We build and look after assembly lines for car plants, and we want our own driverless cart for the cockpit line. It carries one car cockpit from station to station, and at each stop one worker rolls it over by hand to reach every side. We'd make about 40 a year. Mid-priced: plant equipment, no luxury.

The cockpit weighs up to 100 kg and is 1,434 mm long over its two end brackets. Each bracket is 8 mm thick, with two slots open at the bottom for 16 mm pins, 190 mm apart, and a 17 mm hole 32 mm above them. It reaches 520 mm from its beam within 320 mm of its middle, and 300 mm elsewhere. Part-built, it can be 62 N m out of balance. It has to turn right round with no more than 80 N from the worker, stay where it's let go, and lock at least every 45° against 300 N m. Keep the beam 1.05 to 1.35 m above the floor. With the cockpit upright, stay within 850 mm wide, 2,600 long and 1,700 high, and under 600 kg empty, because a dead cart gets pushed. It also carries our 564 × 396 × 160 mm parts box.

It follows the dark line on our floors, indoors, at 0.7 m/s or more, over joints 2 mm high. Everything on board is 24 V. It must last an eight-hour shift, driving about a quarter of the time, and charge from our stations, whose sprung shoes press on its left side at 50, 112 and 174 mm above the floor. People walk around it, so it must meet ISO 3691-4 and stop before it touches anyone ahead. Our fitters need to reach batteries and control gear without taking the fixture off.

**Design reasoning**

**What the brief asks of the structure**

The cockpit weighs 981 N. Setting it down hard counts as 1.5 times that, about 1,500 N, or 750 N at each end. My first allowance for the empty cart was 450 kg. Adding up the pieces gives about 515 kg, so I use 615 kg loaded. With the mass centre midway between the pedestals, the front wheel carries 615 × 566/1,130 = 308 kg, or 3.0 kN.

**Layout: choices and what they cost**

| Choice | Taken | Rejected, and why |
|---|---|---|
| Holding the cockpit | A trunnion at each end, axis 1,200 mm high | A ring round it needs a bore over 1,040 mm, and the cart may be 850 wide. One cantilevered arm puts 981 N × 0.717 m = 703 N m into one bracket. |
| Turning it | Handwheel through a 4:1 planetary stage | A direct wheel at 80 N needs a radius of 62/80 = 0.78 m, so its top stands at 1.98 m. |
| Holding it when let go | Wrap-spring no-back | A self-locking worm of about 30:1 takes 30 handwheel turns for one of the cockpit. |
| Running gear | One steered drive wheel in front, two fixed wheels behind | Four wheels on a stiff chassis lose contact at a joint unless they are sprung. |

Three wheels always touch the floor, but they resist tipping less. At mid-length the tipping line is 155 mm from the centre line, so a side push at axis height tips the loaded cart at 6,033 × 0.155/1.2 = 780 N, or about 730 N with the cockpit 62 N m out of balance that way.

**Rolling the cockpit**

The sun has 21 teeth and the fixed ring 63, so the ratio is 1 + 63/21 = 4. The worker supplies 62/4 + 2 N m of no-back drag = 17.5 N m. At a rim radius of 0.314 m that is 56 N, or about 60 N with gear losses.

The no-back holds 100 N m, which is 400 N m at the cockpit. For working and travelling, a 12 mm plunger enters one of twelve notches in the planet carrier. At 300 N m it sees 300/0.098 = 3.1 kN, or 27 MPa in shear and, 5 mm out of its sleeve, about 90 MPa in bending. Even mild steel yields only at 235 MPa. The notches run along the axis, so tolerances in that direction don't affect the lock.

The carrier drives the front trunnion through a 30 mm square, its weakest section in torsion: 300,000/(0.208 × 30³) = 53 MPa, where quenched and tempered 42CrMo4 yields at about 375 MPa in shear. Each trunnion runs in two 6208 bearings, 94 mm between centres. With 750 N at the bracket the inner one carries about 2.1 kN, against a static rating near 19 kN.

**Loading without an adapter swinging free**

Only the cockpit joins the two ends, so the empty rear adapter would swing. Each latch bolt therefore stands in a keeper on its pedestal when drawn back, and holds its adapter level. It leaves the keeper only when its full diameter is through the bracket. Off level, a pin in the bolt's tail meets a ring on the pedestal, so the latch opens only with the cockpit upright.

The arms stand 1,440 mm apart, which leaves 6 mm of end play. The cockpit hangs on its pins and isn't clamped flat.

**Drive and steering**

| Axis | Needed | Available |
|---|---|---|
| Traction, rolling | 6,033 N × 0.02 × 0.1 m = 12 N m | 45 N m rated |
| Traction, 2 mm joint | 3.0 kN × 20 mm + 6 N m for the rear wheels' rolling = 66 N m | 80 N m peak |
| Steering at standstill | 0.7 × 3.0 kN × 17.5 mm = 37 N m | 40 N m rated, 70 peak |

The motor turns at 3,000 rpm through 40:1, giving 75 rpm on a 200 mm wheel, or 0.785 m/s. The steering gearbox gives 15 N m, and the 5:1 gear pair makes that 75 N m.

The drive axle is 25 mm thick. The wheel's 3.0 kN, midway in a span of 112 mm, bends it with 85 N m. At the wheel's keyway that gives 85 N m/1,252 mm³ = 68 MPa. It alternates as the axle turns, and a notch factor of 2.5 makes it 170 MPa, against a fatigue limit of about 400 MPa for a turned shaft of quenched and tempered 42CrMo4. The fork hangs from a crossed roller bearing rated at 50.9 kN static.

**Stopping for people**

The 2 N m motor brake gives 800 N at the floor, or 1.3 m/s². That needs a friction coefficient of 0.27 under the drive wheel. From full speed the cart covers 141 mm in the 0.18 s of response and 237 mm braking, 378 mm in all. With allowances for brake wear, scanner tolerance and a foot ahead of the shin, the scanner's field reaches 650 mm.

A switch strip behind the foam bumper covers the front, corners and nose sides. Nothing guards the tail, so powered reverse is barred.

So is driving with the wheel steered past 70°, where even a cart creeping at 0.1 m/s would stop only on its bumper. The traction drive stays off and braked until the wheel has steered back. At 70° the cart turns about a point 1,130/tan 70° = 411 mm from its centre line, and the line camera, 1,410 mm ahead of the rear axle, runs on a radius of 1.47 m.

**Pieces, materials and processes**

At 40 a year, cutting, bending, turning and welding avoid moulds and press tools.

| Pieces | Material | Process and what it asks |
|---|---|---|
| Floor, deck, walls, fork | Aluminium 6061-T6, mostly 20 mm | Laser-cut; walls and fork cheeks milled where they bear, and dowelled. Most cover screws go straight into the plate edges. |
| Covers, mast | Steel DC01, 2–3 mm | Laser-cut, bent, powder coated |
| Fixture frame, pedestals | Steel S235, 50 × 50 × 4 tube and plate | Welded, then feet faced and heads bored, so both trunnions line up |
| Trunnions, axles, sun, carrier | 42CrMo4 | Turned, then milled or hobbed |
| Bearing housings, planets, steering gears | C45 | Turned; gears hobbed; steering pair hardened |
| Ring gear | C45 | Laser-cut teeth, enough at hand speed |
| Handwheel rim, spokes, star | Steel S235 | Tube rolled or sawn, plate laser-cut, welded |
| Contact bars; pads | HDPE; copper | Routed; laser-cut with ramped ends |
| Cable drum, fence, floor | Acetal | Laser-cut |

Motors, wheels, bearings, no-back, plunger, scanner, line camera and control gear are bought.

**Power and cables**

Two 12 V, 75 Ah batteries in series give 24 V. Electronics take 3.9 A through a converter, about 4.3 A with its losses, or 35 Ah in eight hours. Driving takes 12 N m × 7.85 rad/s = 95 W, or about 5.7 A with losses, for a quarter of the time: another 11 Ah. That is 46 of 75 Ah before any charging.

The brake's release key takes 0.5 A straight from the batteries. Fully flat, they can't lift the brake, so an inlet below the key, in the right door, takes a portable 24 V pack with its own 3 A fuse. A diode in each supply's plus lead keeps the pack's current out of the flat batteries.

Three leads go down through the steering hub. Steering keeps within ±90°, so they need no slip ring. They lie in a U between a turning drum and a fixed fence. With the wheel straight ahead, the 9 mm motor lead bends there at 67.5 mm, or 7.5 diameters.

**Assembly and service**

Walls are dowelled to the floor, then the complete steered drive is lowered in. Batteries, control gear and harness follow, then nose and scanner, deck, the other covers and the fixture on eight M12 bolts. The trunnions are built up on the bench.

Batteries lift out through a 200 × 578 mm hatch between the fixture rails, once their strap is off. Control gear faces outward behind a door on each side. The parts box stands under the cockpit's front end, its top at 695 mm, below the 880 mm that this end sweeps down to.

**Check against the brief**

The model that follows doesn't yet have the shorter scanner field asked for here. It must be set before the cart's release.

- Cockpit interface: met, 16 mm pins 190 mm apart, a 16 mm bolt 32 mm above them, and 1,440 mm between the arms for 1,434.
- 100 kg: met, 2.1 of 19 kN at the trunnion bearing; 750 N on a single pin bends it with 19 MPa.
- Turning right round: met, the cockpit's middle sweeps down to 660 mm, above the frame's 417 mm.
- Effort up to 80 N: about 60 N calculated; to be tested.
- Stays where let go: met, 400 against 62 N m.
- Locks every 45° at 300 N m: met, every 30°.
- Beam height: met, 1,180 to 1,220 mm, as the beam lies 20 mm off the roll axis.
- Size: met, about 752 × 2,321 × 1,530 mm over contacts, screw heads, bumper and handwheel.
- Under 600 kg: about 515 kg estimated; to be weighed.
- Pushing a dead cart: a key releases the brake from the batteries or, when they are fully flat, from a portable 24 V pack; gearbox drag to be tested. The plant has to keep such a pack charged.
- Parts box: met.
- Speed: met, 0.785 m/s.
- Line following and 2 mm joints: to be tested. Bends in the floor line tighter than about 1.5 m in radius have to be eased.
- 24 V, and contacts on the left at the three heights: met. Charging: the plant has to confirm that its stations give 28.8 V, minus on the lowest shoe and plus on the highest, and that the middle one bridges both pilot pads.
- Eight-hour shift: 46 of 75 Ah estimated; to be tested.
- ISO 3691-4: to be assessed before release, with stability, the unguarded flanks in bends and each safety function's performance level worked out.
- Stopping before contact: to be tested with the scanner. Missed where the scanner is muted: there the cart creeps at 0.1 m/s and stops on its foam bumper. Instead of muting, the safety controller must switch to a shorter scanner field. That field's length and width have to be worked out, so that it finds a leg ahead but not the charging shoes on the left.
- Access to batteries and control gear: met.
- 40 a year: suits the processes. Price: not costed.

Weak spots: there is no powered reverse. The lock acts on the front trunnion, so the rear end is held through the cockpit. The complete drive unit comes out only with fixture and deck off.

design.py (build123d, millimetres) builds the pieces and their assembly, and ends with product, the parts list, where each made piece names the folder of its shop programs. Its other words: bodies: what moves as one, the first standing still; joins: how the copies of a body hold; joints: a tree, each at 0 in the pose drawn; couples: gears, screws, belts and cables; followers: pushed along until they touch; rolls: how it runs on the floor; cables: drawn only; order: each copy with the way it comes from, and how far; show: about six seconds of the product at work; along: threaded on before the wire is fixed; planet: wheels on a carrier; carries: the load of its use; yearly: how many are made in a year; spec: the ratings, loads, sizes and flows of such a product; drives: what moves each axis; tools: tool points with their payload; unit: two parts of one bought reducer or screw. Part 1 of 7:

FILE: design.py
"""Driverless cockpit carrier: a tricycle with one steered drive wheel, and a fixture that rolls the cockpit by handwheel.

x runs across, y from the bumper to the tail, z up. Plates lie on their own z = 0; covers and frame parts are drawn from the vehicle's datum.
"""
import math
from collections import namedtuple

from build123d import *


SIDES = (-1, 1)
UP, DOWN, LEFT, RIGHT, FORE, AFT = (0, 0, 1), (0, 0, -1), (-1, 0, 0), (1, 0, 0), (0, -1, 0), (0, 1, 0)
ON, UNDER = (Align.CENTER, Align.CENTER, Align.MIN), (Align.CENTER, Align.CENTER, Align.MAX)
PITCH = {3: 0.5, 4: 0.7, 5: 0.8, 6: 1, 8: 1.25, 10: 1.5, 12: 1.75}  # ISO 261 coarse
CLEAR = {3: 3.4, 4: 4.5, 5: 5.5, 6: 6.6, 8: 9, 10: 11, 12: 13.5}  # ISO 273 medium
KEYS = {14: (5, 5, 3, 2.3), 25: (8, 7, 4, 3.3)}  # DIN 6885 by shaft: width, height, depth in the shaft and in the hub
PRESS, DOWEL_PRESS = 0.02, 0.03  # interference of a bearing in its N7 seat, and of a dowel in its reamed hole
JOURNAL_FIT = 0.01  # k5
DOWEL_D, DOWEL_L = 8, 30  # ISO 2338; pressed flush into one plate, a push fit in the other
DIAMOND_D, DIAMOND_L, DIAMOND_LAND, DIAMOND_FLANK = 7.9, 12, 1.8, 30  # the head of a pair's second pin; it takes up 0.2 either way in their distance
CLINCH_HOLE, RIVET_HOLE, RIVET_HEAD = 5.4, 11, 1.5  # self-clinching nut M4, and blind rivet nut M8

# Chassis: floor, walls and deck of one aluminium plate
PLATE = 20
FLOOR_Z, DECK_TOP = 22, 355
FLOOR_TOP, DECK_Z = FLOOR_Z + PLATE, DECK_TOP - PLATE
HALF, WAIST = 360, 290
NOSE_Y, POD_FRONT, POD_REAR, CORNER_Y, TAIL_Y = 312, 900, 1602, 2123, 2213
TAIL_HALF, TAIL_KNEE, TAIL_HEEL, UNDERCUT = 268, 205, 54, 150
WAIST_BLEND = 40
PLATE_CORNER = 6
DECK_NOSE = [(231, 40), (307, 112)]
FLOOR_NOSE = [(198, 181), (HALF, 308)]
WINDOW_LOW, WINDOW_HIGH, WINDOW_R = 80, 275, 20
DRIVE_WALL_TOE, DRIVE_WALL_BROW, LEDGE_RELIEF = 550, 335, 24
POST_HALF, DOOR_POST_W = 95, 70
TAIL_WALL_X, TAIL_WALL_Y = 56, 1880
HATCH_W, STEERING_HATCH, BATTERY_HATCH, LID_LAP = 200, (570, 850), (962, 1540), 20
PLUG_D, PLUG_X, PLUG_Y = 50, 310, (510, 1770)
WELL_D = 380

# Covers
SKIN, NOSE_T = 2, 3
V_ROOT, V_LOW, V_KNEE, V_BROW = 85, 73, 100, 250
V_HALF = HALF - 2.5
V_END = NOSE_Y + V_HALF - V_ROOT
SKIRT_LOW, SKIRT_KNEE, SKIRT_TOP, SKIRT_SLOPE, SKIRT_END = 17, 52, 69, 45, 523
RAIL_FROM, RAIL_LENGTH, RAIL_TOP = 32, 335, 98
LOCK_IN, LOCK_Z = 52, (92, 275)
SILL_W, SILL_PIN_IN, SILL_PIN_Y, DOOR_TILT = 22, 13, (1050, 1452), 8  # the doors' bottom flange
SERVICE_Y, KEY_Z, RESET_Z, INLET_Z, BUTTON_D, BUTTON_H = 1485, 215, 160, 105, 30, 16  # in the right door
ISOLATOR_Y, ISOLATOR_Z, ISOLATOR_W = 1325, 245, 70
HANGER_T = 5
PANEL_HOLE = 22.3  # IEC 60947-5-1
BUMPER = [(253, -15), (362, 88), (362, 306)]
BUMPER_Z, BUMPER_H, BUMPER_R = 255, 100, 6
EDGE_H, EDGE_T, EDGE_LEAD = 94, 4, 180  # switch strip
HANDLE_D, HANDLE_SPAN, HANDLE_H, HANDLE_R, HANDLE_AT, HANDLE_TURN = 18, 125, 48, 27, (182, 195), 20
NOSE_GROMMET = (215, 274)
STANDOFF_AT, CORNER_SCREWS, TAIL_NOTCH = (375, 256), (78, 114), (92, 150, 331)
LABEL, RATING_PLATE, RATING_Z, LABEL_T, LABEL_RIM, BLIND_RIVET_HOLE = (38, 13), (136, 74), 753, 1, 6, 3.1

# Charging contacts and rubbing strips, on the left flank
BAR_Y, BAR_L, BAR_T, BAR_H, BAR_RAMP = 525, 312, 20, 58, 55
BAR_Z = (50, 112, 174)
PAD_Y, PAD_T, PAD_L, PAD_H, PAD_HOLES = 710, 8, 195, 38, 130
PAD_SUNK, PAD_R, PAD_BEVEL, PAD_SLOPE = 4, 6, 4.5, 30
PILOT_L, PILOT_H, PILOT_HOLES = 65, 30, 36
STUD_D, STUD_COLLAR, LUG_T = 10, 10, 1.6
STRIP_T, STRIP_H, STRIP_Y = 12, 32, POD_REAR
STRIPS = ((167, 470), (58, 350))  # height and length
STRIP_HOLES = ((40, 170, 300, 430), (35, 85, 250, 315))
SHOE_Y, SHOE_Z, SHOE_H, SHOE_T = 312, 47, 50, 12

# Scanner, data links, lamps and stop buttons
SCANNER_W, SCANNER_Y, SCANNER_BACK = 102, 241, 290
SCANNER_Z = (57, 107, 131, 171)  # hood, band, case, top
MOUNT_T, GUARD_T, GUARD_Z, CRADLE_T = 10, 5, 174, 3
LINK_W, LINK_D, LINK_H, LINK_HOLES = 58, 90, 136, (23, 83)
LINK_X, FRONT_LINK, REAR_LINK = 135, (225, 277), (2135, 243)  # y of its back, z of its top
LAMP_X, LAMP_Y, STOP_Z = 322, 368, 287

# Rear wheels
WHEEL_D, REAR_Y, TRACK, REAR_W, REAR_HUB, AXLE_D = 200, 1770, 620, 50, 60, 25
AXLE_Z = WHEEL_D / 2
CHEEK_W, CHEEK_HOLES, HUB_PLAY, AXLE_HEAD, KEEPER_R = 130, 45, 0.5, 6, 20

# Steered drive
STEER_Y, DRIVE_W = 640, 70
FORK_IN, FORK_W, FORK_Z, FORK_R, CROWN_FRONT, CROWN_GAP = 45, 120, 224, 102, 62, 54
STEER_MODULE, STEER_TEETH, PINION_TEETH, STEER_FACE = 2.5, 100, 20, 16
STEER_CENTRES = STEER_MODULE * (STEER_TEETH + PINION_TEETH) / 2
GEAR_Z = FORK_Z + PLATE
HUB_FLANGE = 6
SLEW_BORE, SLEW_D, SLEW_W, SLEW_TRACK, SLEW_INNER, SLEW_OUTER, SLEW_N = 80, 165, 22, 124, 97, 148, 10
SLEW_Z = GEAR_Z + STEER_FACE + HUB_FLANGE
SLEW_PILOT, SLEW_SEAT, SLEW_RELIEF = 3, SLEW_D + 0.15, SLEW_TRACK + 12
BRIDGE_Z, BRIDGE_W = SLEW_Z + SLEW_W - SLEW_PILOT, 240
BRIDGE_TOP = BRIDGE_Z + PLATE
NECK_D, NECK_BORE, NECK_TOP, NECK_FLAT, CABLE_ARM_Z = 40, 32, 322, 18.5, 310
MOTOR_PLATE_Z, MOTOR_PLATE_T = 228, 12
BOX_W, BOX_SIDE, BOX_HOLES, BOX_SPIGOT = 86, 100, 76, 2
SPIGOT_ROOM = 0.2  # to the bearing's outer ring, so that the gearbox seats on the cheek
DRIVE_SEAT, DRIVE_SEAT_W, DRIVE_SHOULDER = 52, 15, 46  # bearing 6205
STOP_R, STOP_ANGLE, STOP_PIN_D, STOP_PIN_L = 105, 101, 12, 36  # the pins meet at 94 degrees, past the range that the drive keeps to
TRACTION_RATIO, STEER_BOX_RATIO = 40, 40

# Batteries and control gear
BATTERY, TERMINAL = (168, 260, 211), (-55, 95)
BAY_Y, TRAY_T, STRAP_POST_D = 1251, 2, 16
CUSHION, CUSHION_FITTED = (40, 100, 10), 7  # foam pads take up the blocks' 2 mm of tolerance and keep them apart
POST_W, POST_L = CUSHION[0], BATTERY[2] + CUSHION_FITTED
BATTERY_Y = [BAY_Y + s * (BATTERY[1] + CUSHION_FITTED) / 2 for s in SIDES]
STRAP_SPAN = 2 * BATTERY[1] + 3 * CUSHION_FITTED + STRAP_POST_D
SUBPLATE_X, SUBPLATE_L, SUBPLATE_TOP, SUBPLATE_T = 100, 530, 305, 6
GEAR_X = SUBPLATE_X + SUBPLATE_T
BOARD_L, BOARD_W, BOARD_T, BOARD_HOLES, BOARD_LIFT = 100, 70, 1.6, (90, 60), 8
SOCKETS = {"pilot": (-32, -24), "left lamp": (-14, -24), "right lamp": (1, -24), "sounder": (16, -24), "contactor": (31, -24), "controller": (-16, 24),
           "safety": (14, 24), "supply": (31, 24)}
DIN_Z, DIN_L, MODULE_DEEP, MODULE_H, SOCKET_H = 235, 400, 78, 100, 8

# Harness tray: a ladder of plate under the deck, on which every long lead is tied
WAY_T, WAY_IN, WAY_HALF, WAY_SPINE, STRINGER = 4, 100, 258, (166, 196), 8
WAY_TOP = BRIDGE_TOP + WAY_T
APRON = (365, 835)  # the steering loop lies on it
MEMBER_Y, TIE_W, TIE_H, TIE_T, TIE_BAND = (932, 1570, 1735, 2033), 54, 22, 1.2, 4.8
RUNGS = ((APRON[0], 390), (500, 765), (860, 959), (1217, 1237), (1543, 1650), (1708, 1762), (1880, 1960), (2006, 2060))
FORK_LEADS = {"motor": (9, 7.5), "brake": (5, -0.5), "encoder": (7, -7.5)}  # diameter, and place in a row across the hub
CLAMP_L, CLAMP_H, CLAMP_T, CLAMP_HOLES, BEARER_T = 48, 13, 12, 36, 3

# Steering loop: the fork's leads lie in a U that rolls off a drum, which turns with the fork, onto a fixed fence and back
LOOP_DRUM_R, FENCE_R, LOOP_WALL, LOOP_WALL_H, ROW_HALF, TURNTABLE_R, LOOP_GAP = 78, 250, 12, 20, 11, 118, 2
LOOP_IN, LOOP_OUT = LOOP_DRUM_R + ROW_HALF, FENCE_R - ROW_HALF  # the middle of the row of leads on each
LOOP_FROM, LOOP_TURN, LOOP_TO, LEAD_IN_R = 115, 200, 160, 32  # degrees from the right: the turning clamp, the U and the fixed clamp
LOOP_DRUM_ARC, FENCE_ARC, LOOP_FLOOR_ARC, SPOKE_ARC = (122, 270), (163, 237), (157, 265), (35, 145)
LOOP_Z = CABLE_ARM_Z + BEARER_T

# Fixture frame
TUBE, TUBE_WALL, FRAME_HALF, FRAME_Y = 50, 4, 255, (225, 2183)
FRAME_MID = sum(FRAME_Y) / 2
FRAME_IN = FRAME_HALF - TUBE
FRAME_PAD_T, FRAME_END_T, SOLE_T, SOLE_L = 12, 5, 10, 255
SLIT_X, SLIT_L, SLIT_H = (-92, 0, 92), 54, 3
FRAME_Z = DECK_TOP + FRAME_PAD_T
FRAME_TOP = FRAME_Z + TUBE
FRAME_BOLT_X, FRAME_BOLT_Y = 178, (330, 1000, 1408, 2078)
CROSS_TUBE_Y = (930, 1580)  # either side of the battery hatch
ARM_Y, ARM_W, ARM_TOP, ARM_HALF, ARM_TIP = (680, 1850), 90, 462, 302, (328, 432)
BOW_Y, BOW_SPAN, BOW_H = (450, 2030), 132, 58
RACK_T, RACK_HALF, RACK_Y, RACK_LEG, RACK_Z = 3, 315, (465, 875), 243, (492, 535, 584)
BIN, BIN_RIB, BIN_POCKETS = (564, 396, 160), 4, ((-220, 72, 62), (0, 140, 78), (220, 72, 62))  # label pockets: x, width and height
REST_GROOVE, REST_GROOVE_W, REST_GROOVE_DEEP = ((280, 490), (115, 536)), 6, 3

# Pedestals: y runs inward from the outer face
PEDESTAL_Y, PEDESTAL_T, FOOT_T, CAP_T, PEDESTAL_TOP = 238, 4, 12, 10, 1285
PEDESTAL_Z = FRAME_TOP + FOOT_T
PEDESTAL_HALF, PEDESTAL_DEEP, PEDESTAL_RETURN, PEDESTAL_SLANT = (140, 78), (200, 96), 34, 0.32
CABLE_WAY_Y, CABLE_WAY_D = 137, 60
SERVICE_Z = (441, 601)
BLANK_AT, TAG_AT, TAG_TURN, GROMMET_AT = (26, 924), (-22, 637), 12, (45, 630)

# Roll axis: z runs inward from the pedestal's outer face
ROLL_Z = 1200
DRUM_D, DRUM_END, BACK_T = 260, -44, 10
HOUSING_FLANGE, HOUSING_END, HOUSING_D, HOUSING_PCD = -22, 90, 96, 125
HOUSING_BORE = HOUSING_D + 0.06
JOURNAL_D, SEAT_D, SEAT_W = 40, 80, 18  # bearing 6208
SPIGOT_D, FLANGE_D, FLANGE_PCD = 40, 92, 70  # the trunnion passes through the housing's bore in the pedestal
ADAPTER_AT, ADAPTER_T, ARM_T = 214, 12, 20
ADAPTER = (-190, 62, -156, 86)  # left, right, bottom, top
ARM_LOW, ARM_HIGH, POST_X, POST_TOP, ARM_TAB = 53, 93, 172, 205, (85, 138, 28)
PIN_X, PIN_D, END_PLAY = (-125, 65), 16, 6  # the cockpit hangs on the pins with that much room between the arms
RIDGE, RIDGE_HALF, RAMP_W, RAMP_ANGLE = 148, 24, 9, 30  # leads the cockpit in from 12 too far ahead or behind
MODULE, SUN_TEETH, RING_TEETH, FACE, BACKLASH, RING_BACKLASH = 3, 21, 63, 16, 0.2, 0.4
PLANET_R = MODULE * SUN_TEETH
ROLL_RATIO = 1 + RING_TEETH / SUN_TEETH
RING_D, RING_PCD, RING_AT, RING_T, LID_T = 236, 217, -60, 20, 12
CARRIER_AT, CARRIER_T, TEETH_AT, SQUARE, SQUARE_R, END_WASHER_D, END_WASHER_T = -38, 13, -55, 30, 3.2, 42, 5
CARRIER_D, CARRIER_RIM, CASE_BORE = 195, 77, 198
SUN_D, SUN_SEAT, SUN_W = 25, 47, 12  # bearing 6005
STAR_AT, STAR_T, STAR_R, STAR_LUG, STAR_TIP = -100, 10, 115, 64, 174
HUB_D, HUB_AT, HUB_PCD, HUB_RECESS = 206, -138, 186, 4
RIM_D, RIM_TUBE, RIM_AT, SPOKE_D, SPOKE_ROOT, SPOKES = 660, 32, -56, 25, 126, 6
RIM_R = (RIM_D - RIM_TUBE) / 2

# Lock: a plunger in the drum enters the planet carrier's rim, and a switch beside it finds a magnet there at the angle for travelling
INDEX_N, INDEX_D, INDEX_AT, LOCK_ANGLE, LOCK_TRAVEL, LOCK_M, SENSOR_ANGLE, SPOT_DEEP = 12, 12, -25, 10, 10, 20, -5, 2
LOCK_THREAD, LOCK_SPOT, SENSOR_SPOT = (DRUM_D - CASE_BORE) / 2 - SPOT_DEEP, 30, 22
NOTCH_W, NOTCH_R, NOTCH_PLAY = INDEX_D + 0.1, CASE_BORE / 2 - LOCK_TRAVEL, 2  # the notches run along the axis, so only their flanks place the pin
NOTCH_FLOOR = INDEX_AT - INDEX_D / 2 - NOTCH_PLAY
MAGNET_D, MAGNET_L = 10, 8

# Load brake: a bought no-back on the lid, between hub and sun shaft. The handwheel turns it freely either way, and the load cannot:
# it holds 100 N m, which is 400 N m on the cradle
NO_BACK_D, NO_BACK_L, NO_BACK_FLANGE, NO_BACK_FLANGE_T, NO_BACK_PCD, NO_BACK_PILOT, PILOT_DEEP = 90, 37, 130, 10, 112, 64, 3
NO_BACK_AT = RING_AT - LID_T
NO_BACK_END, SUN_KEY = NO_BACK_AT - NO_BACK_L, 22

# Latches: z runs inward from the arm's outer face. A bolt goes through the cockpit's bracket, and its lever is laid down in a cross gate.
# Drawn back, the bolt stands in a keeper on the pedestal, which holds the adapter level for loading; it leaves the keeper only when its full
# diameter is through the bracket. Off level, a pin in its tail meets a ring on the pedestal before the bolt has left any of the bracket.
LATCH_UP, LEVER_D, LEVER_L, LEVER_TURN, GRIP_D, GRIP_L = 105, 10, 160, 58, 24, 90
BOLT_D, BOLT_PLAY, BOLT_TRAVEL, BOLT_FLAT, LEVER_AT, GATE_W = 16, 0.08, 48, 6, -7, LEVER_D + 0.2
BOLT_TAIL, BOLT_CONE, BOLT_TIP = -79, 5, ARM_T - 2 + BOLT_TRAVEL
BOLT_L = BOLT_TIP - BOLT_TAIL
BARREL_D, BARREL_L, BARREL_SPIGOT, DETENT_AT, DETENT_BALL, DIMPLE_D = 32, 65, 25, -30, 6, 4.5
CATCH_T, CATCH_HALF, CATCH_FROM, CATCH_SLOT, FINGER_GAP = 20, 32, 50, BOLT_D + 1, 25  # the gap is that of ISO 13854
CATCH_FACE = ADAPTER_AT + ADAPTER_T + BOLT_TAIL - FINGER_GAP
BAULK_PIN_D, BAULK_PIN_L, BAULK_PIN_IN = 8, 60, 8
BAULK_D, BAULK_WALL, BAULK_GAP, BAULK_FACE = 114.3, 8, BAULK_PIN_D + 6, CATCH_FACE + BAULK_PIN_IN - BAULK_PIN_D / 2  # tube to EN 10220

# Display mast
MAST_T, MAST_HALF, MAST_Y, MAST_Z = 3, 72, (2218, 2277), (255, 1055)
LUG_LOW, LUG_NECK, LUG_TOP, MAST_WAY_D = 218, 330, 480, 40
HEAD_HALF, HEAD_Y, HEAD_TOP, HEAD_BEVEL = 95, (2214, 2284), 1298, (55, 38)
PANEL, PANEL_CUT, PANEL_Z = (141, 116), (123, 99), 1174
RADIO_Z, CARD_Z, SOUNDER_Z, SOUNDER_HOLES = 1260, 1086, 692, 104
NOTICE, NOTICE_Z = (105, 160), 936
ANTENNA_D, ANTENNA_H, ANTENNA_STEM = 54, 38, 10


# ---------------------------------------------------------------- modelling aids

def seat(x, y, z, way):
    """The face on which a screw bears; way points to its head."""
    return Plane((x, y, z), z_dir=way).location


def circle_of(place, pcd, count, start=0):
    """Seats on a bolt circle about the z axis of a place."""
    return [place * Rot(0, 0, start + 360 * k / count) * Pos(pcd / 2, 0, 0) for k in range(count)]


def turned_over(z):
    return Pos(0, 0, z) * Rot(180, 0, 0)


def diamond_at(dowel, pin):
    """The second pin of a pair, turned so that its lands bear across the line from the first."""
    return Plane(pin.position, x_dir=pin.position - dowel.position, z_dir=Plane(pin).z_dir).location


def seen_from(place, seats):
    return [place.inverse() * s for s in seats]


def mirrored(half):
    """A whole outline from its right half."""
    return [*half, *[(-p[0], *p[1:]) for p in reversed(half)]]


def polar(r, angle):
    return r * math.cos(math.radians(angle)), r * math.sin(math.radians(angle))


def holes(seats, d, depth, start=0):
    """Plain holes, from start to depth under each seat."""
    with Locations(*[s * Pos(0, 0, -start) for s in seats]):
        Cylinder(d / 2, depth - start, align=UNDER, mode=Mode.SUBTRACT)


def blind_holes(seats, d, depth, start=0):
    """Holes that end in the drill's point of 118 degrees."""
    holes(seats, d, depth, start)
    with Locations(*[s * turned_over(-depth) for s in seats]):
        Cone(d / 2, 0, 0.3 * d, align=ON, mode=Mode.SUBTRACT)


def blind_threads(seats, m, length, start):
    """Tapped holes for screws of that length: two pitches of spare thread, three more of core hole."""
    holes(seats, m, length + 2 * PITCH[m], start)
    blind_holes(seats, round(m - PITCH[m] + 0.01, 1), length + 5 * PITCH[m], start)


def sunk_holes(seats, m, depth):
    """Clearance holes, countersunk for ISO 10642."""
    holes(seats, CLEAR[m], depth)
    with Locations(*[s * turned_over(0) for s in seats]):
        Cone(1.12 * m, 0, 1.12 * m, align=ON, mode=Mode.SUBTRACT)


def half_section(profile):
    """A face to revolve about z, from points (radius, z); a third number is the chamfer at that corner, or its radius if negative."""
    corners = []
    for before, point, after in zip([profile[-1], *profile], profile, [*profile[1:], profile[0]]):
        here = Vector(point[0], 0, point[1])
        corners += [here + (Vector(p[0], 0, p[1]) - here).normalized() * point[2] for p in (before, after)] if point[2:] > (0,) else [here]
    face = Face(Wire.make_polygon(corners))
    for r, z, radius in (p for p in profile if p[2:] and p[2] < 0):
        face = face.fillet_2d(-radius, [face.vertices().sort_by_distance((r, 0, z))[0]])
    return face


def ring_profile(bore, d, z0, z1, edge=0.5):
    return [(bore / 2, z0, edge), (d / 2, z0, edge), (d / 2, z1, edge), (bore / 2, z1, edge)]


def bore_section(blank):
    """What the lathe takes out of a gear blank: its bore with both chamfers."""
    (r, z0, edge), (_, z1, _) = blank[0], blank[-1]
    return half_section([(0, z0), (r + edge, z0), (r, z0 + edge), (r, z1 - edge), (r + edge, z1), (0, z1)])


def sector(inner, outer, start, end):
    """A face between two radii and two angles."""
    arcs = [Edge.make_three_point_arc(*[polar(r, a) for a in (start, (start + end) / 2, end)]) for r in (inner, outer)]
    return Face(Wire([*arcs, *[Edge.make_line(polar(inner, a), polar(outer, a)) for a in (start, end)]]))


def flank(module, teeth, tip, root, backlash):
    """One involute flank from root to tip, as (radius, degrees from the tooth's middle)."""
    pitch = module * teeth / 2
    base = pitch * math.cos(math.radians(20))
    involute = lambda r: math.tan(math.acos(base / r)) - math.acos(base / r)
    low = max(base, root)
    radii = [low + (tip - low) * (k / 5) ** 1.5 for k in range(6)]
    return [(r, math.degrees((math.pi * module / 2 - backlash) / (2 * pitch) + involute(pitch) - involute(r))) for r in radii]


def gear_face(module, teeth):
    """A spur gear of 20 degrees, with a tooth on +x."""
    tip, root, step = module * (teeth / 2 + 1), module * (teeth / 2 - 1.25), 360 / teeth
    side, edges = flank(module, teeth, tip, root, BACKLASH), []
    at = lambda r, a: Vector(*polar(r, a))
    (low, wide), (_, narrow) = side[0], side[-1]
    for a in (k * step for k in range(teeth)):
        edges += [Edge.make_spline([at(r, a + s * w) for r, w in side]) for s in SIDES]
        edges += [Edge.make_line(at(root, a + s * wide), at(low, a + s * wide)) for s in SIDES if low > root]
        edges.append(Edge.make_three_point_arc(at(tip, a - narrow), at(tip, a), at(tip, a + narrow)))
        edges.append(Edge.make_three_point_arc(at(root, a + wide), at(root, a + step / 2), at(root, a + step - wide)))
    return Face(Wire.combine(edges)[0])


def folded(facets, t, toward, r=None):
    """A sheet-metal body. Facets are flat polygons on one face of the sheet, and the metal lies on the side of the first that toward names.
    Each facet is bent, at inner radius r, from the first one before it that shares an edge; other shared edges stay open seams."""
    r = r or t
    rings = [[Vector(p) for p in facet] for facet in facets]
    rims = lambda ring: list(zip(ring, ring[1:] + ring[:1]))
    normal = lambda ring: sum((p.cross(q) for p, q in rims(ring)), Vector()).normalized()
    same = lambda p, q: (p - q).length < 1e-3
    shared = lambda a, b: [(i, j) for i, (p, q) in enumerate(rims(a)) for j, (u, v) in enumerate(rims(b)) if same(p, v) and same(q, u)]
    if normal(rings[0]).dot(Vector(toward)) < 0:
        rings[0].reverse()
    bends, inset = [], [[0.0] * len(ring) for ring in rings]
    for b, ring in enumerate(rings[1:], 1):
        parent = next(a for a in range(b) if shared(rings[a], ring) or shared(rings[a], ring[::-1]))
        if not shared(rings[parent], ring):
            ring.reverse()
        for a in range(b):
            for i, j in shared(rings[a], ring):
                p, q = rims(rings[a])[i]
                axis = normal(rings[a]).cross(normal(ring)).normalized()
                angle = normal(rings[a]).get_angle(normal(ring))
                outside, lean = axis.dot(q - p) > 0, math.tan(math.radians(angle / 2))  # outside: the metal lies on the outer side of this corner
                inset[a][i] = inset[b][j] = 0.25 + (0 if outside else t * lean)
                if a == parent:
                    inset[a][i] = inset[b][j] = (r if outside else r + t) * lean
                    bends.append((a, i, b, j, axis, angle, -r if outside else r + t))
    trimmed = []
    for ring, insets in zip(rings, inset):
        n = normal(ring)
        lines = [(p + n.cross((q - p).normalized()) * d, (q - p).normalized()) for (p, q), d in zip(rims(ring), insets)]
        corners = [p + u * ((q - p).cross(v).dot(n) / u.cross(v).dot(n)) for (p, u), (q, v) in zip(lines[-1:] + lines, lines)]
        trimmed.append([list(pair) for pair in rims(corners)])
    bent = {(a, i) for a, i, *_ in bends} | {(b, j) for _, _, b, j, *_ in bends}
    solids = []
    for a, i, b, j, axis, angle, radius in bends:
        way = (trimmed[a][i][1] - trimmed[a][i][0]).normalized()
        relief = lambda f, k: 0.6 * t * ((f, k % len(rings[f])) in bent)
        low = max(trimmed[a][i][0].dot(way) + relief(a, i - 1), trimmed[b][j][1].dot(way) + relief(b, j + 1))
        high = min(trimmed[a][i][1].dot(way) - relief(a, i + 1), trimmed[b][j][0].dot(way) - relief(b, j - 1))
        for f, k, ends in ((a, i, (low, high)), (b, j, (high, low))):
            trimmed[f][k] = [p + way * (s - p.dot(way)) for p, s in zip(trimmed[f][k], ends)]
        (p, q), n = trimmed[a][i], normal(rings[a])
        solids.append(Solid.revolve(Face(Wire.make_polygon([p, q, q + n * t, p + n * t])), angle, Axis(p + n * radius, axis)))
    for f, (ring, pairs) in enumerate(zip(rings, trimmed)):
        points = []
        for k, (start, _) in enumerate(pairs):
            after_bend = (f, (k - 1) % len(pairs)) in bent
            points += [pairs[k - 1][1]] * after_bend + [start] * ((f, k) in bent or not after_bend)
        solids.append(Solid.extrude(Face(Wire.make_polygon(points)), normal(ring) * t))
    return solids[-1].fuse(*solids[:-1], tol=1e-4).clean().solid()


def flange(p, q, reach):
    """The facet that runs on from the edge p q by the vector reach."""
    return [p, q, Vector(q) + Vector(reach), Vector(p) + Vector(reach)]


def across(y):
    """Stands a plate across the vehicle."""
    return Pos(0, y, 0) * Plane.XZ.location


def along(x):
    """Stands a plate along the vehicle."""
    return Pos(x, 0, 0) * Plane.YZ.location


def pair_along(inner, t):
    """The left and the right place of a plate whose inner face lies that far from the centre line."""
    return [along(-inner - t), along(inner)]


# ---------------------------------------------------------------- places and screw seats

BULKHEADS = [across(POD_FRONT), across(POD_REAR + PLATE)]
DRIVE_WALLS = pair_along(WAIST - PLATE, PLATE)
TAIL_WALLS = pair_along(TAIL_WALL_X - PLATE / 2, PLATE)
INNER_CHEEKS = [Pos(0, REAR_Y, 0) * p for p in pair_along((TRACK - REAR_HUB) / 2 - HUB_PLAY - PLATE, PLATE)]
OUTER_CHEEKS = [Pos(0, REAR_Y, 0) * p for p in pair_along((TRACK + REAR_HUB) / 2, PLATE)]
DOOR_POST_X = WAIST - SKIN - PLATE / 2
DOOR_POSTS = [Pos(s * DOOR_POST_X, y, 0) * Rot(0, 0, turn) * along(-PLATE / 2) for s in SIDES for y, turn in ((POD_FRONT, 0), (POD_REAR, 180))]
NOSE_POST = across(NOSE_Y + PLATE)
V_LINES = [Pos(s * V_ROOT, NOSE_Y, 0) * Rot(0, 0, 90 - s * 45) for s in SIDES]
NOSE_RAILS = [V_LINES[0] * across(0), V_LINES[1] * across(PLATE)]

# Where each wall is screwed to the floor (feet) and to the deck (heads), and dowelled to the floor (pins), along its own x
Fixing = namedtuple("Fixing", "feet heads pins")
BULKHEAD = Fixing((-230, -80, 80, 230), (-277, -80, 80, 277), (-155, 155))
DRIVE_WALL, TAIL_WALL = Fixing((590, 840), (380, 470, 840), (620, 810)), Fixing((1910, 2010), (1930, 2160), (1935, 1985))
POST, NOSE_RAIL, DOOR_POST = Fixing((-65, 65), (-65, 65), (-35, 35)), Fixing((100, 290), (), (130, 260)), Fixing((25,), (25,), (52,))
INNER_CHEEK = Fixing((-CHEEK_HOLES, CHEEK_HOLES), (-CHEEK_HOLES, CHEEK_HOLES), (-26, 26))
OUTER_CHEEK = INNER_CHEEK._replace(heads=())
WALLS = [(BULKHEADS, BULKHEAD), (DRIVE_WALLS, DRIVE_WALL), (TAIL_WALLS, TAIL_WALL), ([NOSE_POST], POST), (INNER_CHEEKS, INNER_CHEEK),
         (OUTER_CHEEKS, OUTER_CHEEK), (DOOR_POSTS, DOOR_POST), (NOSE_RAILS, NOSE_RAIL)]
WALL_SCREW = 40


def foot_seats(feet):
    return [seat(u, FLOOR_Z, PLATE / 2, (0, -1, 0)) for u in feet]


def head_seats(heads):
    return [seat(u, DECK_TOP, PLATE / 2, (0, 1, 0)) for u in heads]


FLOOR_SEATS = [place * s for places, wall in WALLS for place in places for s in foot_seats(wall.feet)]
DECK_SEATS = [place * s for places, wall in WALLS for place in places for s in head_seats(wall.heads)]
WALL_PINS = [[place * s for s in foot_seats(wall.pins)] for places, wall in WALLS for place in places]
FLOOR_DOWELS = [*[pins[0] for pins in WALL_PINS], *[seat(s * (WAIST - SILL_PIN_IN), y, FLOOR_Z, DOWN) for s in SIDES for y in SILL_PIN_Y]]
FLOOR_DIAMONDS = [diamond_at(*pins) for pins in WALL_PINS if len(pins) == 2]

# Cover screws go into the edges of floor and deck
LOW_ROW, HIGH_ROW, FLANK = FLOOR_Z + PLATE / 2, DECK_Z + PLATE / 2, HALF + SKIN
COVER_SCREW = 16
CORNER_WAY = Vector(TAIL_Y - CORNER_Y, HALF - TAIL_HALF, 0).normalized()
CORNERS = {s: Plane((s * HALF, CORNER_Y, HIGH_ROW), x_dir=(-s * CORNER_WAY.Y, CORNER_WAY.X, 0), z_dir=(s * CORNER_WAY.X, CORNER_WAY.Y, 0)).location for s in SIDES}
STANDOFFS, STANDOFF_L = [seat(s * WAIST, *STANDOFF_AT, (s, 0, 0)) for s in SIDES], HALF - WAIST
STANDOFF_SEATS = [p * Pos(0, 0, STANDOFF_L + SKIN) for p in STANDOFFS]
SIDE_SEATS = {s: [seat(s * FLANK, y, z, (s, 0, 0)) for y, z in ((345, HIGH_ROW), (600, HIGH_ROW), (860, HIGH_ROW), (868, LOW_ROW))] for s in SIDES}
POD_SEATS = {s: [*[seat(s * FLANK, y, z, (s, 0, 0)) for y, z in ((1720, HIGH_ROW), (2020, HIGH_ROW), (1660, LOW_ROW), (1930, LOW_ROW))],
                 *[seat(s * (HALF - 14), POD_REAR - SKIN, z, FORE) for z in (LOW_ROW, HIGH_ROW)],
                 *[CORNERS[s] * Pos(u, 0, SKIN) for u in CORNER_SCREWS]] for s in SIDES}
TAIL_SEATS = [*[seat(s * 180, TAIL_Y + SKIN, HIGH_ROW, AFT) for s in SIDES], *[seat(x, TAIL_Y - UNDERCUT + SKIN, LOW_ROW, AFT) for x in (-210, 0, 210)]]
SKIRT_SEATS = [*[seat(s * 157, FLOOR_NOSE[0][1] - NOSE_T, LOW_ROW, FORE) for s in SIDES], seat(HALF + NOSE_T, 470, LOW_ROW, RIGHT)]
RAIL_HOLES, RAIL_ROW = (48, 345), 84
NOSE_SEATS = [line * seat(u, -s * NOSE_T, RAIL_ROW, (0, -s, 0)) for s, line in zip(SIDES, V_LINES) for u in RAIL_HOLES]
COVER_SEATS = [*SIDE_SEATS[-1], *SIDE_SEATS[1], *POD_SEATS[-1], *POD_SEATS[1], *TAIL_SEATS, *SKIRT_SEATS]
DOOR_SEATS = [seat(s * WAIST, y, z, (s, 0, 0)) for s in SIDES for y in (POD_FRONT + LOCK_IN, POD_REAR - LOCK_IN) for z in LOCK_Z]
LID_SEATS = [[seat(s * (HATCH_W + LID_LAP) / 2, y, DECK_TOP + SKIN, UP) for s in SIDES for y in (y0 + LID_LAP, y1 - LID_LAP)]
             for y0, y1 in (STEERING_HATCH, BATTERY_HATCH)]
PLUGS = [Pos(s * PLUG_X, y, DECK_TOP) for s in SIDES for y in PLUG_Y]
HANDLES = [Pos(s * HANDLE_AT[0], HANDLE_AT[1], DECK_TOP) * Rot(0, 0, s * HANDLE_TURN) for s in SIDES]
HANDLE_SEATS = [h * seat(s * HANDLE_SPAN / 2, 0, -PLATE, DOWN) for h in HANDLES for s in SIDES]
BACKING_SEATS = [seat(x, y, DECK_Z - NOSE_T, DOWN) for x, y in [(0, 68), *mirrored([(195, 68), (280, 265)])]]
EDGE_Z = BUMPER_Z + (BUMPER_H - EDGE_H) / 2
DOOR_HANDLE = Plane((WAIST, (POD_FRONT + POD_REAR) / 2, LOCK_Z[1]), x_dir=DOWN, z_dir=RIGHT).location
SERVICE_X = WAIST - SKIN - PLATE
SERVICE_PLATE, SERVICE_SCREW_IN = along(SERVICE_X - NOSE_T), 35
SERVICE_PLATE_SEATS = [seat(SERVICE_X - NOSE_T, POD_REAR - SERVICE_SCREW_IN, z, LEFT) for z in (KEY_Z, INLET_Z)]
KEY_SWITCH, RESET, RELEASE_INLET = [seat(SERVICE_X, SERVICE_Y, z, RIGHT) for z in (KEY_Z, RESET_Z, INLET_Z)]
CENTRING = across(FRAME_Y[0] + FRAME_END_T + PLATE)
CENTRING_SEATS = [CENTRING * seat(s * 14, DECK_Z, PLATE / 2, (0, -1, 0)) for s in SIDES]

# Pieces on the left flank: x along the vehicle; y outward and z up for bars, strips and shoe, z outward for the pads
BARS = [Plane((-FLANK, BAR_Y, z), x_dir=AFT, z_dir=UP).location for z in BAR_Z]
RUBBING_STRIPS = [Plane((-FLANK, STRIP_Y, z), x_dir=AFT, z_dir=UP).location for z, _ in STRIPS]
SHOE = Plane((-HALF - NOSE_T, SHOE_Y, SHOE_Z), x_dir=AFT, z_dir=UP).location
PAD_BED = BAR_T - PAD_SUNK
PADS = [Plane((-FLANK - PAD_BED, PAD_Y, z), x_dir=AFT, z_dir=LEFT).location for z in BAR_Z[::2]]
PILOTS = [Plane((-FLANK - PAD_BED, PAD_Y + s * PAD_HOLES / 2, BAR_Z[1]), x_dir=AFT, z_dir=LEFT).location for s in SIDES]
PAD_SEATS = [p * seat(s * span / 2, 0, -PAD_BED, DOWN) for places, span in ((PADS, PAD_HOLES), (PILOTS, PILOT_HOLES)) for p in places for s in SIDES]
BAR_SEATS = [seat(-HALF, PAD_Y + y, z, RIGHT) for z in BAR_Z for y in (-135, 0, 112)]
STRIP_SEATS = [[seat(-HALF, STRIP_Y + u, z, RIGHT) for u in row] for (z, _), row in zip(STRIPS, STRIP_HOLES)]
SHOE_SEATS = [seat(-HALF, y, SHOE_Z, RIGHT) for y in (430, 495)]
HORN_T, WEAR_T = 15, 8
HORN = along(-FLANK - HORN_T)
HORN_SEATS = [seat(-HALF, y, 190, RIGHT) for y in (470, 505)]
POD_GUARD = across(POD_REAR - SKIN)
STOPS = [Plane(Vector(s * (HALF + TAIL_HALF) / 2, (CORNER_Y + TAIL_Y) / 2, STOP_Z), z_dir=(s * CORNER_WAY.X, CORNER_WAY.Y, 0)).location * Pos(0, 0, SKIN)
         for s in SIDES]
HEEL_EDGE = Vector(0, UNDERCUT, TAIL_KNEE - TAIL_HEEL)
HEEL_GUARD = Plane((-HALF, CORNER_Y - UNDERCUT, TAIL_HEEL), x_dir=HEEL_EDGE,
                   z_dir=HEEL_EDGE.cross(Vector(HALF - TAIL_HALF, TAIL_Y - CORNER_Y, 0))).location * Pos(0, 0, SKIN)
WEAR_SEATS = [*[POD_GUARD * Pos(-346, z, WEAR_T) for z in (95, 150)], *[HEEL_GUARD * Pos(u, 28, WEAR_T) for u in (65, 155)]]
LAMP_Z = V_KNEE + (LAMP_X - V_ROOT - LAMP_Y + NOSE_Y) * (V_BROW - V_KNEE) / (V_HALF - V_ROOT)
LAMPS = [Plane((s * LAMP_X, LAMP_Y, LAMP_Z), z_dir=(s * (V_BROW - V_KNEE), V_KNEE - V_BROW, V_ROOT - V_HALF)).location * Pos(0, 0, NOSE_T) for s in SIDES]
SKIRT_LABEL = Plane((-66, FLOOR_NOSE[0][1] + 0.45 * SKIRT_SLOPE, SKIRT_KNEE + 0.45 * (SKIRT_TOP - SKIRT_KNEE)), x_dir=RIGHT,
                    z_dir=(0, SKIRT_KNEE - SKIRT_TOP, SKIRT_SLOPE)).location * Pos(0, 0, NOSE_T)
LAMP_LABELS = [Plane(p.position + Vector(0, -1, (V_BROW - V_KNEE) / (V_HALF - V_ROOT)) * 32, x_dir=(V_HALF - V_ROOT, 0, s * (V_BROW - V_KNEE)),
                     z_dir=Plane(p).z_dir).location for s, p in zip(SIDES, LAMPS)]
LABELS = [SKIRT_LABEL, *LAMP_LABELS]
LABEL_RIVETS = [p * Pos(s * (LABEL[0] / 2 - LABEL_RIM), 0, LABEL_T) for p in LABELS for s in SIDES]
ISOLATOR = Plane((SKIN + 0.5 - WAIST, ISOLATOR_Y, ISOLATOR_Z), x_dir=AFT, z_dir=LEFT).location
ISOLATOR_HOLES = circle_of(Pos(0, 0, 8), 76, 4, 45)
ISOLATOR_BRACKET_SEATS = [seat(35 - WAIST, ISOLATOR_Y + s * 25, DECK_Z - HANGER_T, DOWN) for s in SIDES]

# Sensors
MOUNT_Y = NOSE_Y - NOSE_T - MOUNT_T
GUARD_SEATS = [seat(s * 43, MOUNT_Y - GUARD_T, 207, FORE) for s in SIDES]
MOUNT_SEATS = [seat(s * 73, MOUNT_Y, 88, FORE) for s in SIDES]
CRADLE_SEATS = [seat(s * 28, MOUNT_Y - CRADLE_T, 135, FORE) for s in SIDES]
SCANNER_SEATS = [seat(s * (SCANNER_W / 2 + CRADLE_T), y, 120, (s, 0, 0)) for s in SIDES for y in (250, 272)]
GUARD_STUD = Pos(0, 195, GUARD_Z + GUARD_T)
HANGERS = [Pos(LINK_X, FRONT_LINK[0], DECK_Z), Pos(-LINK_X, REAR_LINK[0], DECK_Z) * Rot(0, 0, 180)]
LINKS = [h * Pos(0, 0, top - DECK_Z) for h, (_, top) in zip(HANGERS, (FRONT_LINK, REAR_LINK))]
LINK_SEATS = [p * seat(0, HANGER_T, -drop, AFT) for p in LINKS for drop in LINK_HOLES]
HANGER_SEATS = [h * seat(s * 15, 28, -HANGER_T, DOWN) for h in HANGERS for s in SIDES]
CAMERA, CAMERA_SIZE = Pos(0, NOSE_Y + PLATE, 160), (70, 48, 70)
CAMERA_SEATS = [CAMERA * seat(s * 26, CAMERA_SIZE[1], 0, AFT) for s in SIDES]
READER, READER_D = Pos(0, REAR_Y, FLOOR_TOP), 80
READER_SEATS = [READER * Pos(s * 52, 0, 8) for s in SIDES]
REAR_WHEELS = [Plane((s * ((TRACK - REAR_HUB) / 2 - HUB_PLAY), REAR_Y, AXLE_Z), x_dir=DOWN, z_dir=(s, 0, 0)).location for s in SIDES]
KEEPER = Pos(KEEPER_R, 0, 0) * turned_over(-PLATE - AXLE_HEAD)

# Steered drive
STEER = Pos(0, STEER_Y, 0)
AXLE = Plane((0, STEER_Y, AXLE_Z), x_dir=UP, z_dir=RIGHT).location
FORK_OUT = FORK_IN + PLATE
FORK_CHEEKS = [Pos(0, STEER_Y, AXLE_Z) * Rot(0, 0, 90 - s * 90) * along(FORK_IN) for s in SIDES]
FIXED_AT = FORK_OUT - BOX_SPIGOT  # the outer face of the right bearing, which the gearbox's spigot shuts in; the left one floats 1 each way
FLOATING_AT = -FORK_OUT + BOX_SPIGOT / 2
DRIVE_BEARINGS = [AXLE * Pos(0, 0, FLOATING_AT), AXLE * Pos(0, 0, FIXED_AT - DRIVE_SEAT_W)]
GEARMOTOR = Pos(FORK_OUT + BOX_W / 2, STEER_Y, AXLE_Z) * Rot(90, 0, 0)
GEARMOTOR_SEATS = [seat(FORK_OUT + BOX_W, STEER_Y + a * BOX_HOLES / 2, AXLE_Z + b * BOX_HOLES / 2, RIGHT) for a in SIDES for b in SIDES]
CHEEK_SEATS = [STEER * Pos(s * (FORK_IN + PLATE / 2), y, GEAR_Z) for s in SIDES for y in (-42, 0, 42)]
CROWN_PINS = [STEER * Pos(s * (FORK_IN + PLATE / 2), y, GEAR_Z) for s in SIDES for y in (-21, 21)]
FORK_SEATS = [STEER * seat(a * 79, b * 36, FORK_Z, DOWN) for a in SIDES for b in SIDES]
INNER_SEATS = circle_of(STEER * turned_over(GEAR_Z), SLEW_INNER, SLEW_N)
OUTER_SEATS = circle_of(STEER * turned_over(SLEW_Z + 5.4), SLEW_OUTER, SLEW_N)
BRIDGE = STEER * Pos(0, 0, BRIDGE_Z)
BRIDGE_SEATS = [STEER * Pos(s * (WAIST - PLATE / 2), y, BRIDGE_TOP) for s in SIDES for y in (-95, -45, 45, 95)]
BRIDGE_PINS = [STEER * Pos(s * (WAIST - PLATE / 2), 0, BRIDGE_TOP) for s in SIDES]
STEER_MOTOR = Pos(-STEER_CENTRES, STEER_Y, MOTOR_PLATE_Z)
PINION = Pos(-STEER_CENTRES, STEER_Y, GEAR_Z - 1) * Rot(0, 0, 180 / PINION_TEETH)
STEER_MOTOR_SEATS = circle_of(STEER_MOTOR * Pos(0, 0, MOTOR_PLATE_T), 52, 4, 45)
MOTOR_POSTS = [STEER_MOTOR * Pos(x, s * 62, 0) for x in (-45, 18) for s in SIDES]
MOTOR_POST_SEATS = [p * turned_over(0) for p in MOTOR_POSTS]
STOP_PINS = [STEER * Pos(0, STOP_R, GEAR_Z), *[STEER * Pos(*polar(STOP_R, 90 + s * STOP_ANGLE), 0) * turned_over(BRIDGE_TOP) for s in SIDES]]
ANGLE_READER, ANGLE_READER_SIZE = STEER * Pos(0, -47, BRIDGE_TOP) * Rot(0, 0, -90), (28, 36, 16)
ANGLE_READER_SEATS = [ANGLE_READER * Pos(0, s * 12, ANGLE_READER_SIZE[2]) for s in SIDES]
CABLE_GUARD, CABLE_ARM = STEER * Pos(0, 0, FORK_Z - BEARER_T), STEER * Pos(0, 0, CABLE_ARM_Z)
CABLE_GUARD_SEATS = [CABLE_GUARD * seat(s * 36, y, 0, DOWN) for s in SIDES for y in (-50, -20)]
# Cable clamps stand with x across the leads: over the tyre, on the arm at the hub's top, and at the fence's end
LOOP, LOOP_FLOOR = STEER * Pos(0, 0, LOOP_Z), STEER * Pos(0, 0, WAY_TOP)
CABLE_CLAMPS = [STEER * Pos(0, CLAMP_T / 2 - CROWN_FRONT, FORK_Z), LOOP * Rot(0, 0, LOOP_FROM) * Pos(LOOP_IN, 0, 0),
                LOOP * Rot(0, 0, LOOP_TO + 180) * Pos(-LOOP_OUT, 0, 0)]
CABLE_CLAMP_SEATS = [c * Pos(s * CLAMP_HOLES / 2, 0, CLAMP_H) for c in CABLE_CLAMPS for s in SIDES]
LOOP_DRUM_SEATS = [LOOP * Pos(*polar(LOOP_DRUM_R - LOOP_WALL / 2, angle), 0) * turned_over(-BEARER_T) for angle in (130, 196, 262)]
FENCE_SEATS = [LOOP * Pos(*polar(FENCE_R + LOOP_WALL / 2, angle), LOOP_WALL_H) for angle in (166, 200, 234)]  # two into the bridge, the last into a nut
LOOP_FLOOR_SEATS = [LOOP * Pos(*polar(TURNTABLE_R + 14, angle), 0) for angle in (170, 235)]
LOOP_FIXINGS = [*CABLE_CLAMP_SEATS[4:], *LOOP_FLOOR_SEATS, *FENCE_SEATS[:2]]

# Harness tray
WAY, WAY_MID = Pos(0, 0, BRIDGE_TOP), sum(WAY_SPINE) / 2
WAY_SEATS = [*[Pos(s * WAY_MID, y, WAY_TOP) for s in SIDES for y in (STEER_Y - 105, STEER_Y + 105, POD_FRONT - PLATE / 2, POD_REAR + PLATE / 2)],
             *[Pos(s * TAIL_WALL_X, MEMBER_Y[3] - 18, WAY_TOP) for s in SIDES]]
INNER_TIE, OUTER_TIE = WAY_SPINE[0] - 1 - TIE_W / 2, WAY_SPINE[1] + TIE_W / 2
RAIL_TIES = [*[Pos(OUTER_TIE, y, 0) for y in (510, 868, 1227, 1640, 1950)], *[Pos(s * INNER_TIE, 1227, 0) for s in SIDES],
             *[Pos(-OUTER_TIE, y, 0) for y in (868, 1227, 1890)]]
TIES = [WAY * p for p in (*RAIL_TIES, *[Pos(x, y, 0) * Rot(0, 0, 90) for y in MEMBER_Y[:3] for x in (-70, 70)])]

# Battery bay. Control gear stands on the subplates with x along the vehicle and z outward
BAY = Pos(0, BAY_Y, FLOOR_TOP)
BATTERIES = [Pos(0, y, FLOOR_TOP + TRAY_T) for y in BATTERY_Y]
BATTERY_TOP = FLOOR_TOP + TRAY_T + BATTERY[2]
STRAP_Z = BATTERY_TOP + CUSHION_FITTED
STRAP_POSTS = [BAY * Pos(0, s * STRAP_SPAN / 2, TRAY_T) for s in SIDES]
STRAP_SEATS = [p * Pos(0, 0, POST_L + NOSE_T) for p in STRAP_POSTS]

STRAP_POST_SEATS = [p * turned_over(-TRAY_T - PLATE) for p in STRAP_POSTS]
TRAY_SEATS = [p * Pos(s * 50, 0, 0) for s in SIDES for p in STRAP_POSTS]
CUSHIONS = [*[Plane((0, y, FLOOR_TOP + POST_L / 2), x_dir=RIGHT, z_dir=way).location
              for y, way in ((BAY_Y - (STRAP_SPAN - STRAP_POST_D) / 2, AFT), (BAY_Y + (STRAP_SPAN - STRAP_POST_D) / 2, FORE), (BAY_Y - CUSHION_FITTED / 2, AFT))],
            *[Pos(0, y, 0) * turned_over(STRAP_Z) for y in BATTERY_Y]]
THERMISTOR, THERMISTOR_SIZE = Pos(55, BATTERY_Y[0] + 40, BATTERY_TOP), (16, 30, 8)
SUBPLATE_SEATS = {s: [BAY * Pos(s * (SUBPLATE_X + 38), y, SUBPLATE_T) for y in (-230, 0, 230)] for s in SIDES}


def on_subplate(side, y, z):
    return Plane((side * GEAR_X, y, z), x_dir=(0, side, 0), z_dir=(side, 0, 0)).location


SERVO, CONTACTOR, FUSE, BUSBAR, EAR = (130, 100, 45), (46, 64, 60), (70, 36, 34), (110, 24, 24), 4
SMALL_FUSE, CHARGE_SOCKET, PLUG_BLOCK = (44, 24, 24), (90, 36, 24), (54, 30, 20)
SERVOS = [on_subplate(-1, 1080, z) for z in (240, 120)]
CONTACTORS = [on_subplate(-1, y, 125) for y in (1250, 1345, 1440)]
FUSE_AT, BUSBAR_AT, SMALL_FUSE_AT, CHARGE_SOCKET_AT = [on_subplate(-1, y, z) for y, z in ((1450, 255), (1295, 262), (1470, 195), (1300, 205))]


def ear_seats(*units):
    return [p * Pos(s * (size[0] / 2 + 8), 0, EAR) for places, size in units for p in places for s in SIDES]


GEAR_SEATS = ear_seats((SERVOS, SERVO), (CONTACTORS, CONTACTOR), ([FUSE_AT], FUSE), ([BUSBAR_AT], BUSBAR), ([SMALL_FUSE_AT], SMALL_FUSE),
                       ([CHARGE_SOCKET_AT], CHARGE_SOCKET))
DIN_RAIL = on_subplate(1, BAY_Y, DIN_Z)
DIN_SEATS = [DIN_RAIL * Pos(x, 0, 1) for x in (-185, -24, 185)]
CONTROLLER_AT, SAFETY_AT, CONVERTER_AT = [DIN_RAIL * Pos(x, 0, 0) for x in (-105, 47, 140)]
BOARD = on_subplate(1, BAY_Y, 110) * Pos(0, 0, BOARD_LIFT)
BOARD_SEATS = [BOARD * Pos(a * BOARD_HOLES[0] / 2, b * BOARD_HOLES[1] / 2, BOARD_T) for a in SIDES for b in SIDES]


def on_front(y, z):
    return seat(GEAR_X + MODULE_DEEP, y, z, RIGHT)


def on_top(x, y):
    return seat(x, y, DIN_Z + MODULE_H / 2 - SOCKET_H / 2, UP)


# Sockets of the rail modules, by what is plugged into them; and studs and sockets on the faces of the other control gear
CONTROLLER = {"front link": on_front(1098, 258), "camera": on_front(1120, 258), "lock": on_front(1142, 258), "panel": on_front(1176, 258),
              "radio": on_front(1196, 258), "tags": on_front(1131, 235), "rear link": on_front(1159, 235), "board": on_front(1186, 212),
              "drives": on_top(118, 1095), "thermistor": on_top(118, 1161), "supply": on_top(154, 1190), "safety": on_top(147, 1201)}
SAFETY = {"strip": on_front(1258, 258), "angle": on_front(1274, 258), "scanner": on_front(1290, 258), "right stop": on_front(1326, 258),
          "left stop": on_front(1342, 258), "brake": on_front(1308, 235), "reset": on_front(1318, 212), "board": on_front(1298, 212),
          "drive 1": on_top(124, 1262), "drive 2": on_top(131, 1278), "encoder": on_top(139, 1262), "controller": on_top(147, 1292),
          "contactor 1": on_top(135, 1322), "contactor 2": on_top(140, 1340)}
CONVERTER = {"plus": on_top(152, 1404), "minus": on_top(118, 1404), "controller": on_top(154, 1380), "board": on_front(1391, 212)}
SERVO_PORTS = {"bus": (47, 28), "safety": (47, 0), "motor": (47, -28), "plus": (-47, 28), "minus": (-47, 0), "next": (-47, -28)}
CONTACTOR_PORTS, FUSE_PORTS = {"upper": (0, 19), "lower": (0, -19), "coil": (-13, 0)}, {"in": (-24, 0), "out": (24, 0)}
BUSBAR_PORTS, PAIR_PORTS = {k: (45 - 15 * k, 0) for k in range(7)}, {"front": (13, 0), "rear": (-13, 0)}
CHARGE_PORTS, PLUG_PITCH = {"minus": (34, 0), "plus": (-34, 0)}, 17


def pedestal_at(z):
    """Half-width of the outer face, depth, and half-width of the inner face at a height."""
    part = (z - PEDESTAL_Z) / (PEDESTAL_TOP - PEDESTAL_Z)
    half, deep = [low + (high - low) * part for low, high in (PEDESTAL_HALF, PEDESTAL_DEEP)]
    return half, deep, half - PEDESTAL_SLANT * (deep - PEDESTAL_RETURN)


INNER_LEAN = (PEDESTAL_DEEP[0] - PEDESTAL_DEEP[1]) / (PEDESTAL_TOP - PEDESTAL_Z)


def on_inner_face(x, z):
    return Plane((x, pedestal_at(z)[1], z), x_dir=RIGHT, z_dir=(0, 1, INNER_LEAN)).location


# Fixture: its two ends are alike
ENDS = [Location(), Pos(0, 2 * FRAME_MID, 0) * Rot(0, 0, 180)]
FRAME_PADS = [Pos(s * FRAME_BOLT_X, y, DECK_TOP) * Rot(0, 0, 90 - s * 90) for s in SIDES for y in FRAME_BOLT_Y]
FRAME_SEATS = [p * Pos(0, 0, FRAME_PAD_T) for p in FRAME_PADS]
FRAME_RAILS = [Pos(s * (FRAME_HALF - TUBE / 2), FRAME_MID, FRAME_Z + TUBE / 2) for s in SIDES]
BOWS = [Pos(s * (FRAME_HALF - TUBE / 2), y, FRAME_TOP + RIVET_HEAD) for s in SIDES for y in BOW_Y]
BOW_FOOT = 20
BOW_SEATS = [b * Pos(0, s * BOW_SPAN / 2, BOW_FOOT) for b in BOWS for s in SIDES]
DOOR_HANDLE_SEATS = [DOOR_HANDLE * Pos(0, s * BOW_SPAN / 2, BOW_FOOT) for s in SIDES]
RACK_MID, CLIP_W, CLIP_T = sum(RACK_Y) / 2, 25, 10
RACK_HALVES = [Location(), Pos(0, 2 * RACK_MID, 0) * Rot(0, 0, 180)]
CLIP_Y = (RACK_Y[0] + RACK_T + CLIP_W / 2, RACK_Y[1] - RACK_T - CLIP_W / 2)
CLIPS = [Pos(0, y, FRAME_Z + TUBE / 2) * p for p in pair_along(FRAME_HALF + RIVET_HEAD, CLIP_T) for y in CLIP_Y]
CLIP_SEATS = [seat(s * (FRAME_HALF + RIVET_HEAD + CLIP_T), y, FRAME_Z + TUBE / 2, (s, 0, 0)) for s in SIDES for y in CLIP_Y]
RIVET_NUTS = [s * Pos(0, 0, -grip - RIVET_HEAD) for seats, grip in ((BOW_SEATS, BOW_FOOT), (CLIP_SEATS, CLIP_T)) for s in seats]
RACK_TAG_SEATS = [seat(297, RACK_Y[0] - SKIN, z, FORE) for z in (508, 522)]
REST = across(ARM_Y[1] + PLATE / 2)
REST_SEATS = [seat(x, ARM_Y[1], ARM_TOP - NOSE_T, DOWN) for x in (140, 185)]
REST_PAD = REST * Pos(0, 0, -WEAR_T)
REST_PAD_SEATS = [REST_PAD * Pos(x, z, 0) * turned_over(0) for x, z in ((227, 534), (201, 564))]
PEDESTALS = [e * Pos(0, PEDESTAL_Y, 0) for e in ENDS]
FOOT_HOLES = [seat(x, y, FRAME_TOP - SOLE_T, DOWN) for x, y in mirrored([(95, 42), (128, 140), (120, 192)])]
FOOT_SEATS = [p * s for p in PEDESTALS for s in FOOT_HOLES]
FOOT_PINS, FOOT_PIN_L = [Pos(s * 132, 166, FRAME_TOP - SOLE_T) for s in SIDES], 20  # pressed into the sole plate
PLUG_BLOCKS = [PEDESTALS[0] * on_inner_face(0, sum(SERVICE_Z) / 2) * turned_over(-PEDESTAL_T), Pos(145, 1920, WAY_TOP)]  # the leads of pedestal and mast part here
PLUG_BLOCK_SEATS = ear_seats((PLUG_BLOCKS, PLUG_BLOCK))
RATING_AT = PEDESTALS[0] * across(0) * Pos(0, RATING_Z, 0)
RATING_RIVETS = [RATING_AT * Pos(a * (RATING_PLATE[0] / 2 - LABEL_RIM), b * (RATING_PLATE[1] / 2 - LABEL_RIM), LABEL_T) for a in SIDES for b in SIDES]
SERVICE_HOLES = [seat(s * x, -SKIN, z, FORE) for x, z in ((118, 452), (107, 590)) for s in (-1, 0, 1)]
BLANK_SEATS = [PEDESTALS[0] * seat(BLANK_AT[0] + s * 45, -SKIN, BLANK_AT[1], FORE) for s in SIDES]
TAG = PEDESTALS[0] * across(0) * Pos(*TAG_AT, 0) * Rot(0, 0, TAG_TURN)
TAG_SEAT = TAG * Pos(32, 12, 4)
ROLLS = [p * Pos(0, 0, ROLL_Z) * Rot(-90, 0, 0) for p in PEDESTALS]
ROLL = ROLLS[0]
HOUSING_HOLES = circle_of(turned_over(HOUSING_FLANGE), HOUSING_PCD, 4, 45)
END_SEAT = turned_over(CARRIER_AT)
RING_HOLES = circle_of(turned_over(RING_AT - LID_T), RING_PCD, 6, 30)
HUB_HOLES = circle_of(turned_over(STAR_AT - 8), HUB_PCD, 8)
HUB_DISC_T = 6
HUB_DISC_SEAT = turned_over(HUB_AT + HUB_RECESS - HUB_DISC_T)
HUB_DISC_HOLES = circle_of(HUB_DISC_SEAT, 38, 2, 90)
ADAPTER_HOLES = circle_of(Pos(0, 0, ADAPTER_AT + ADAPTER_T), FLANGE_PCD, 6)
PLANETS = circle_of(ROLL, 2 * PLANET_R, 3)
SPOKE_DISH = math.degrees(math.atan2(RIM_AT - STAR_AT - STAR_T / 2, RIM_R - SPOKE_ROOT))
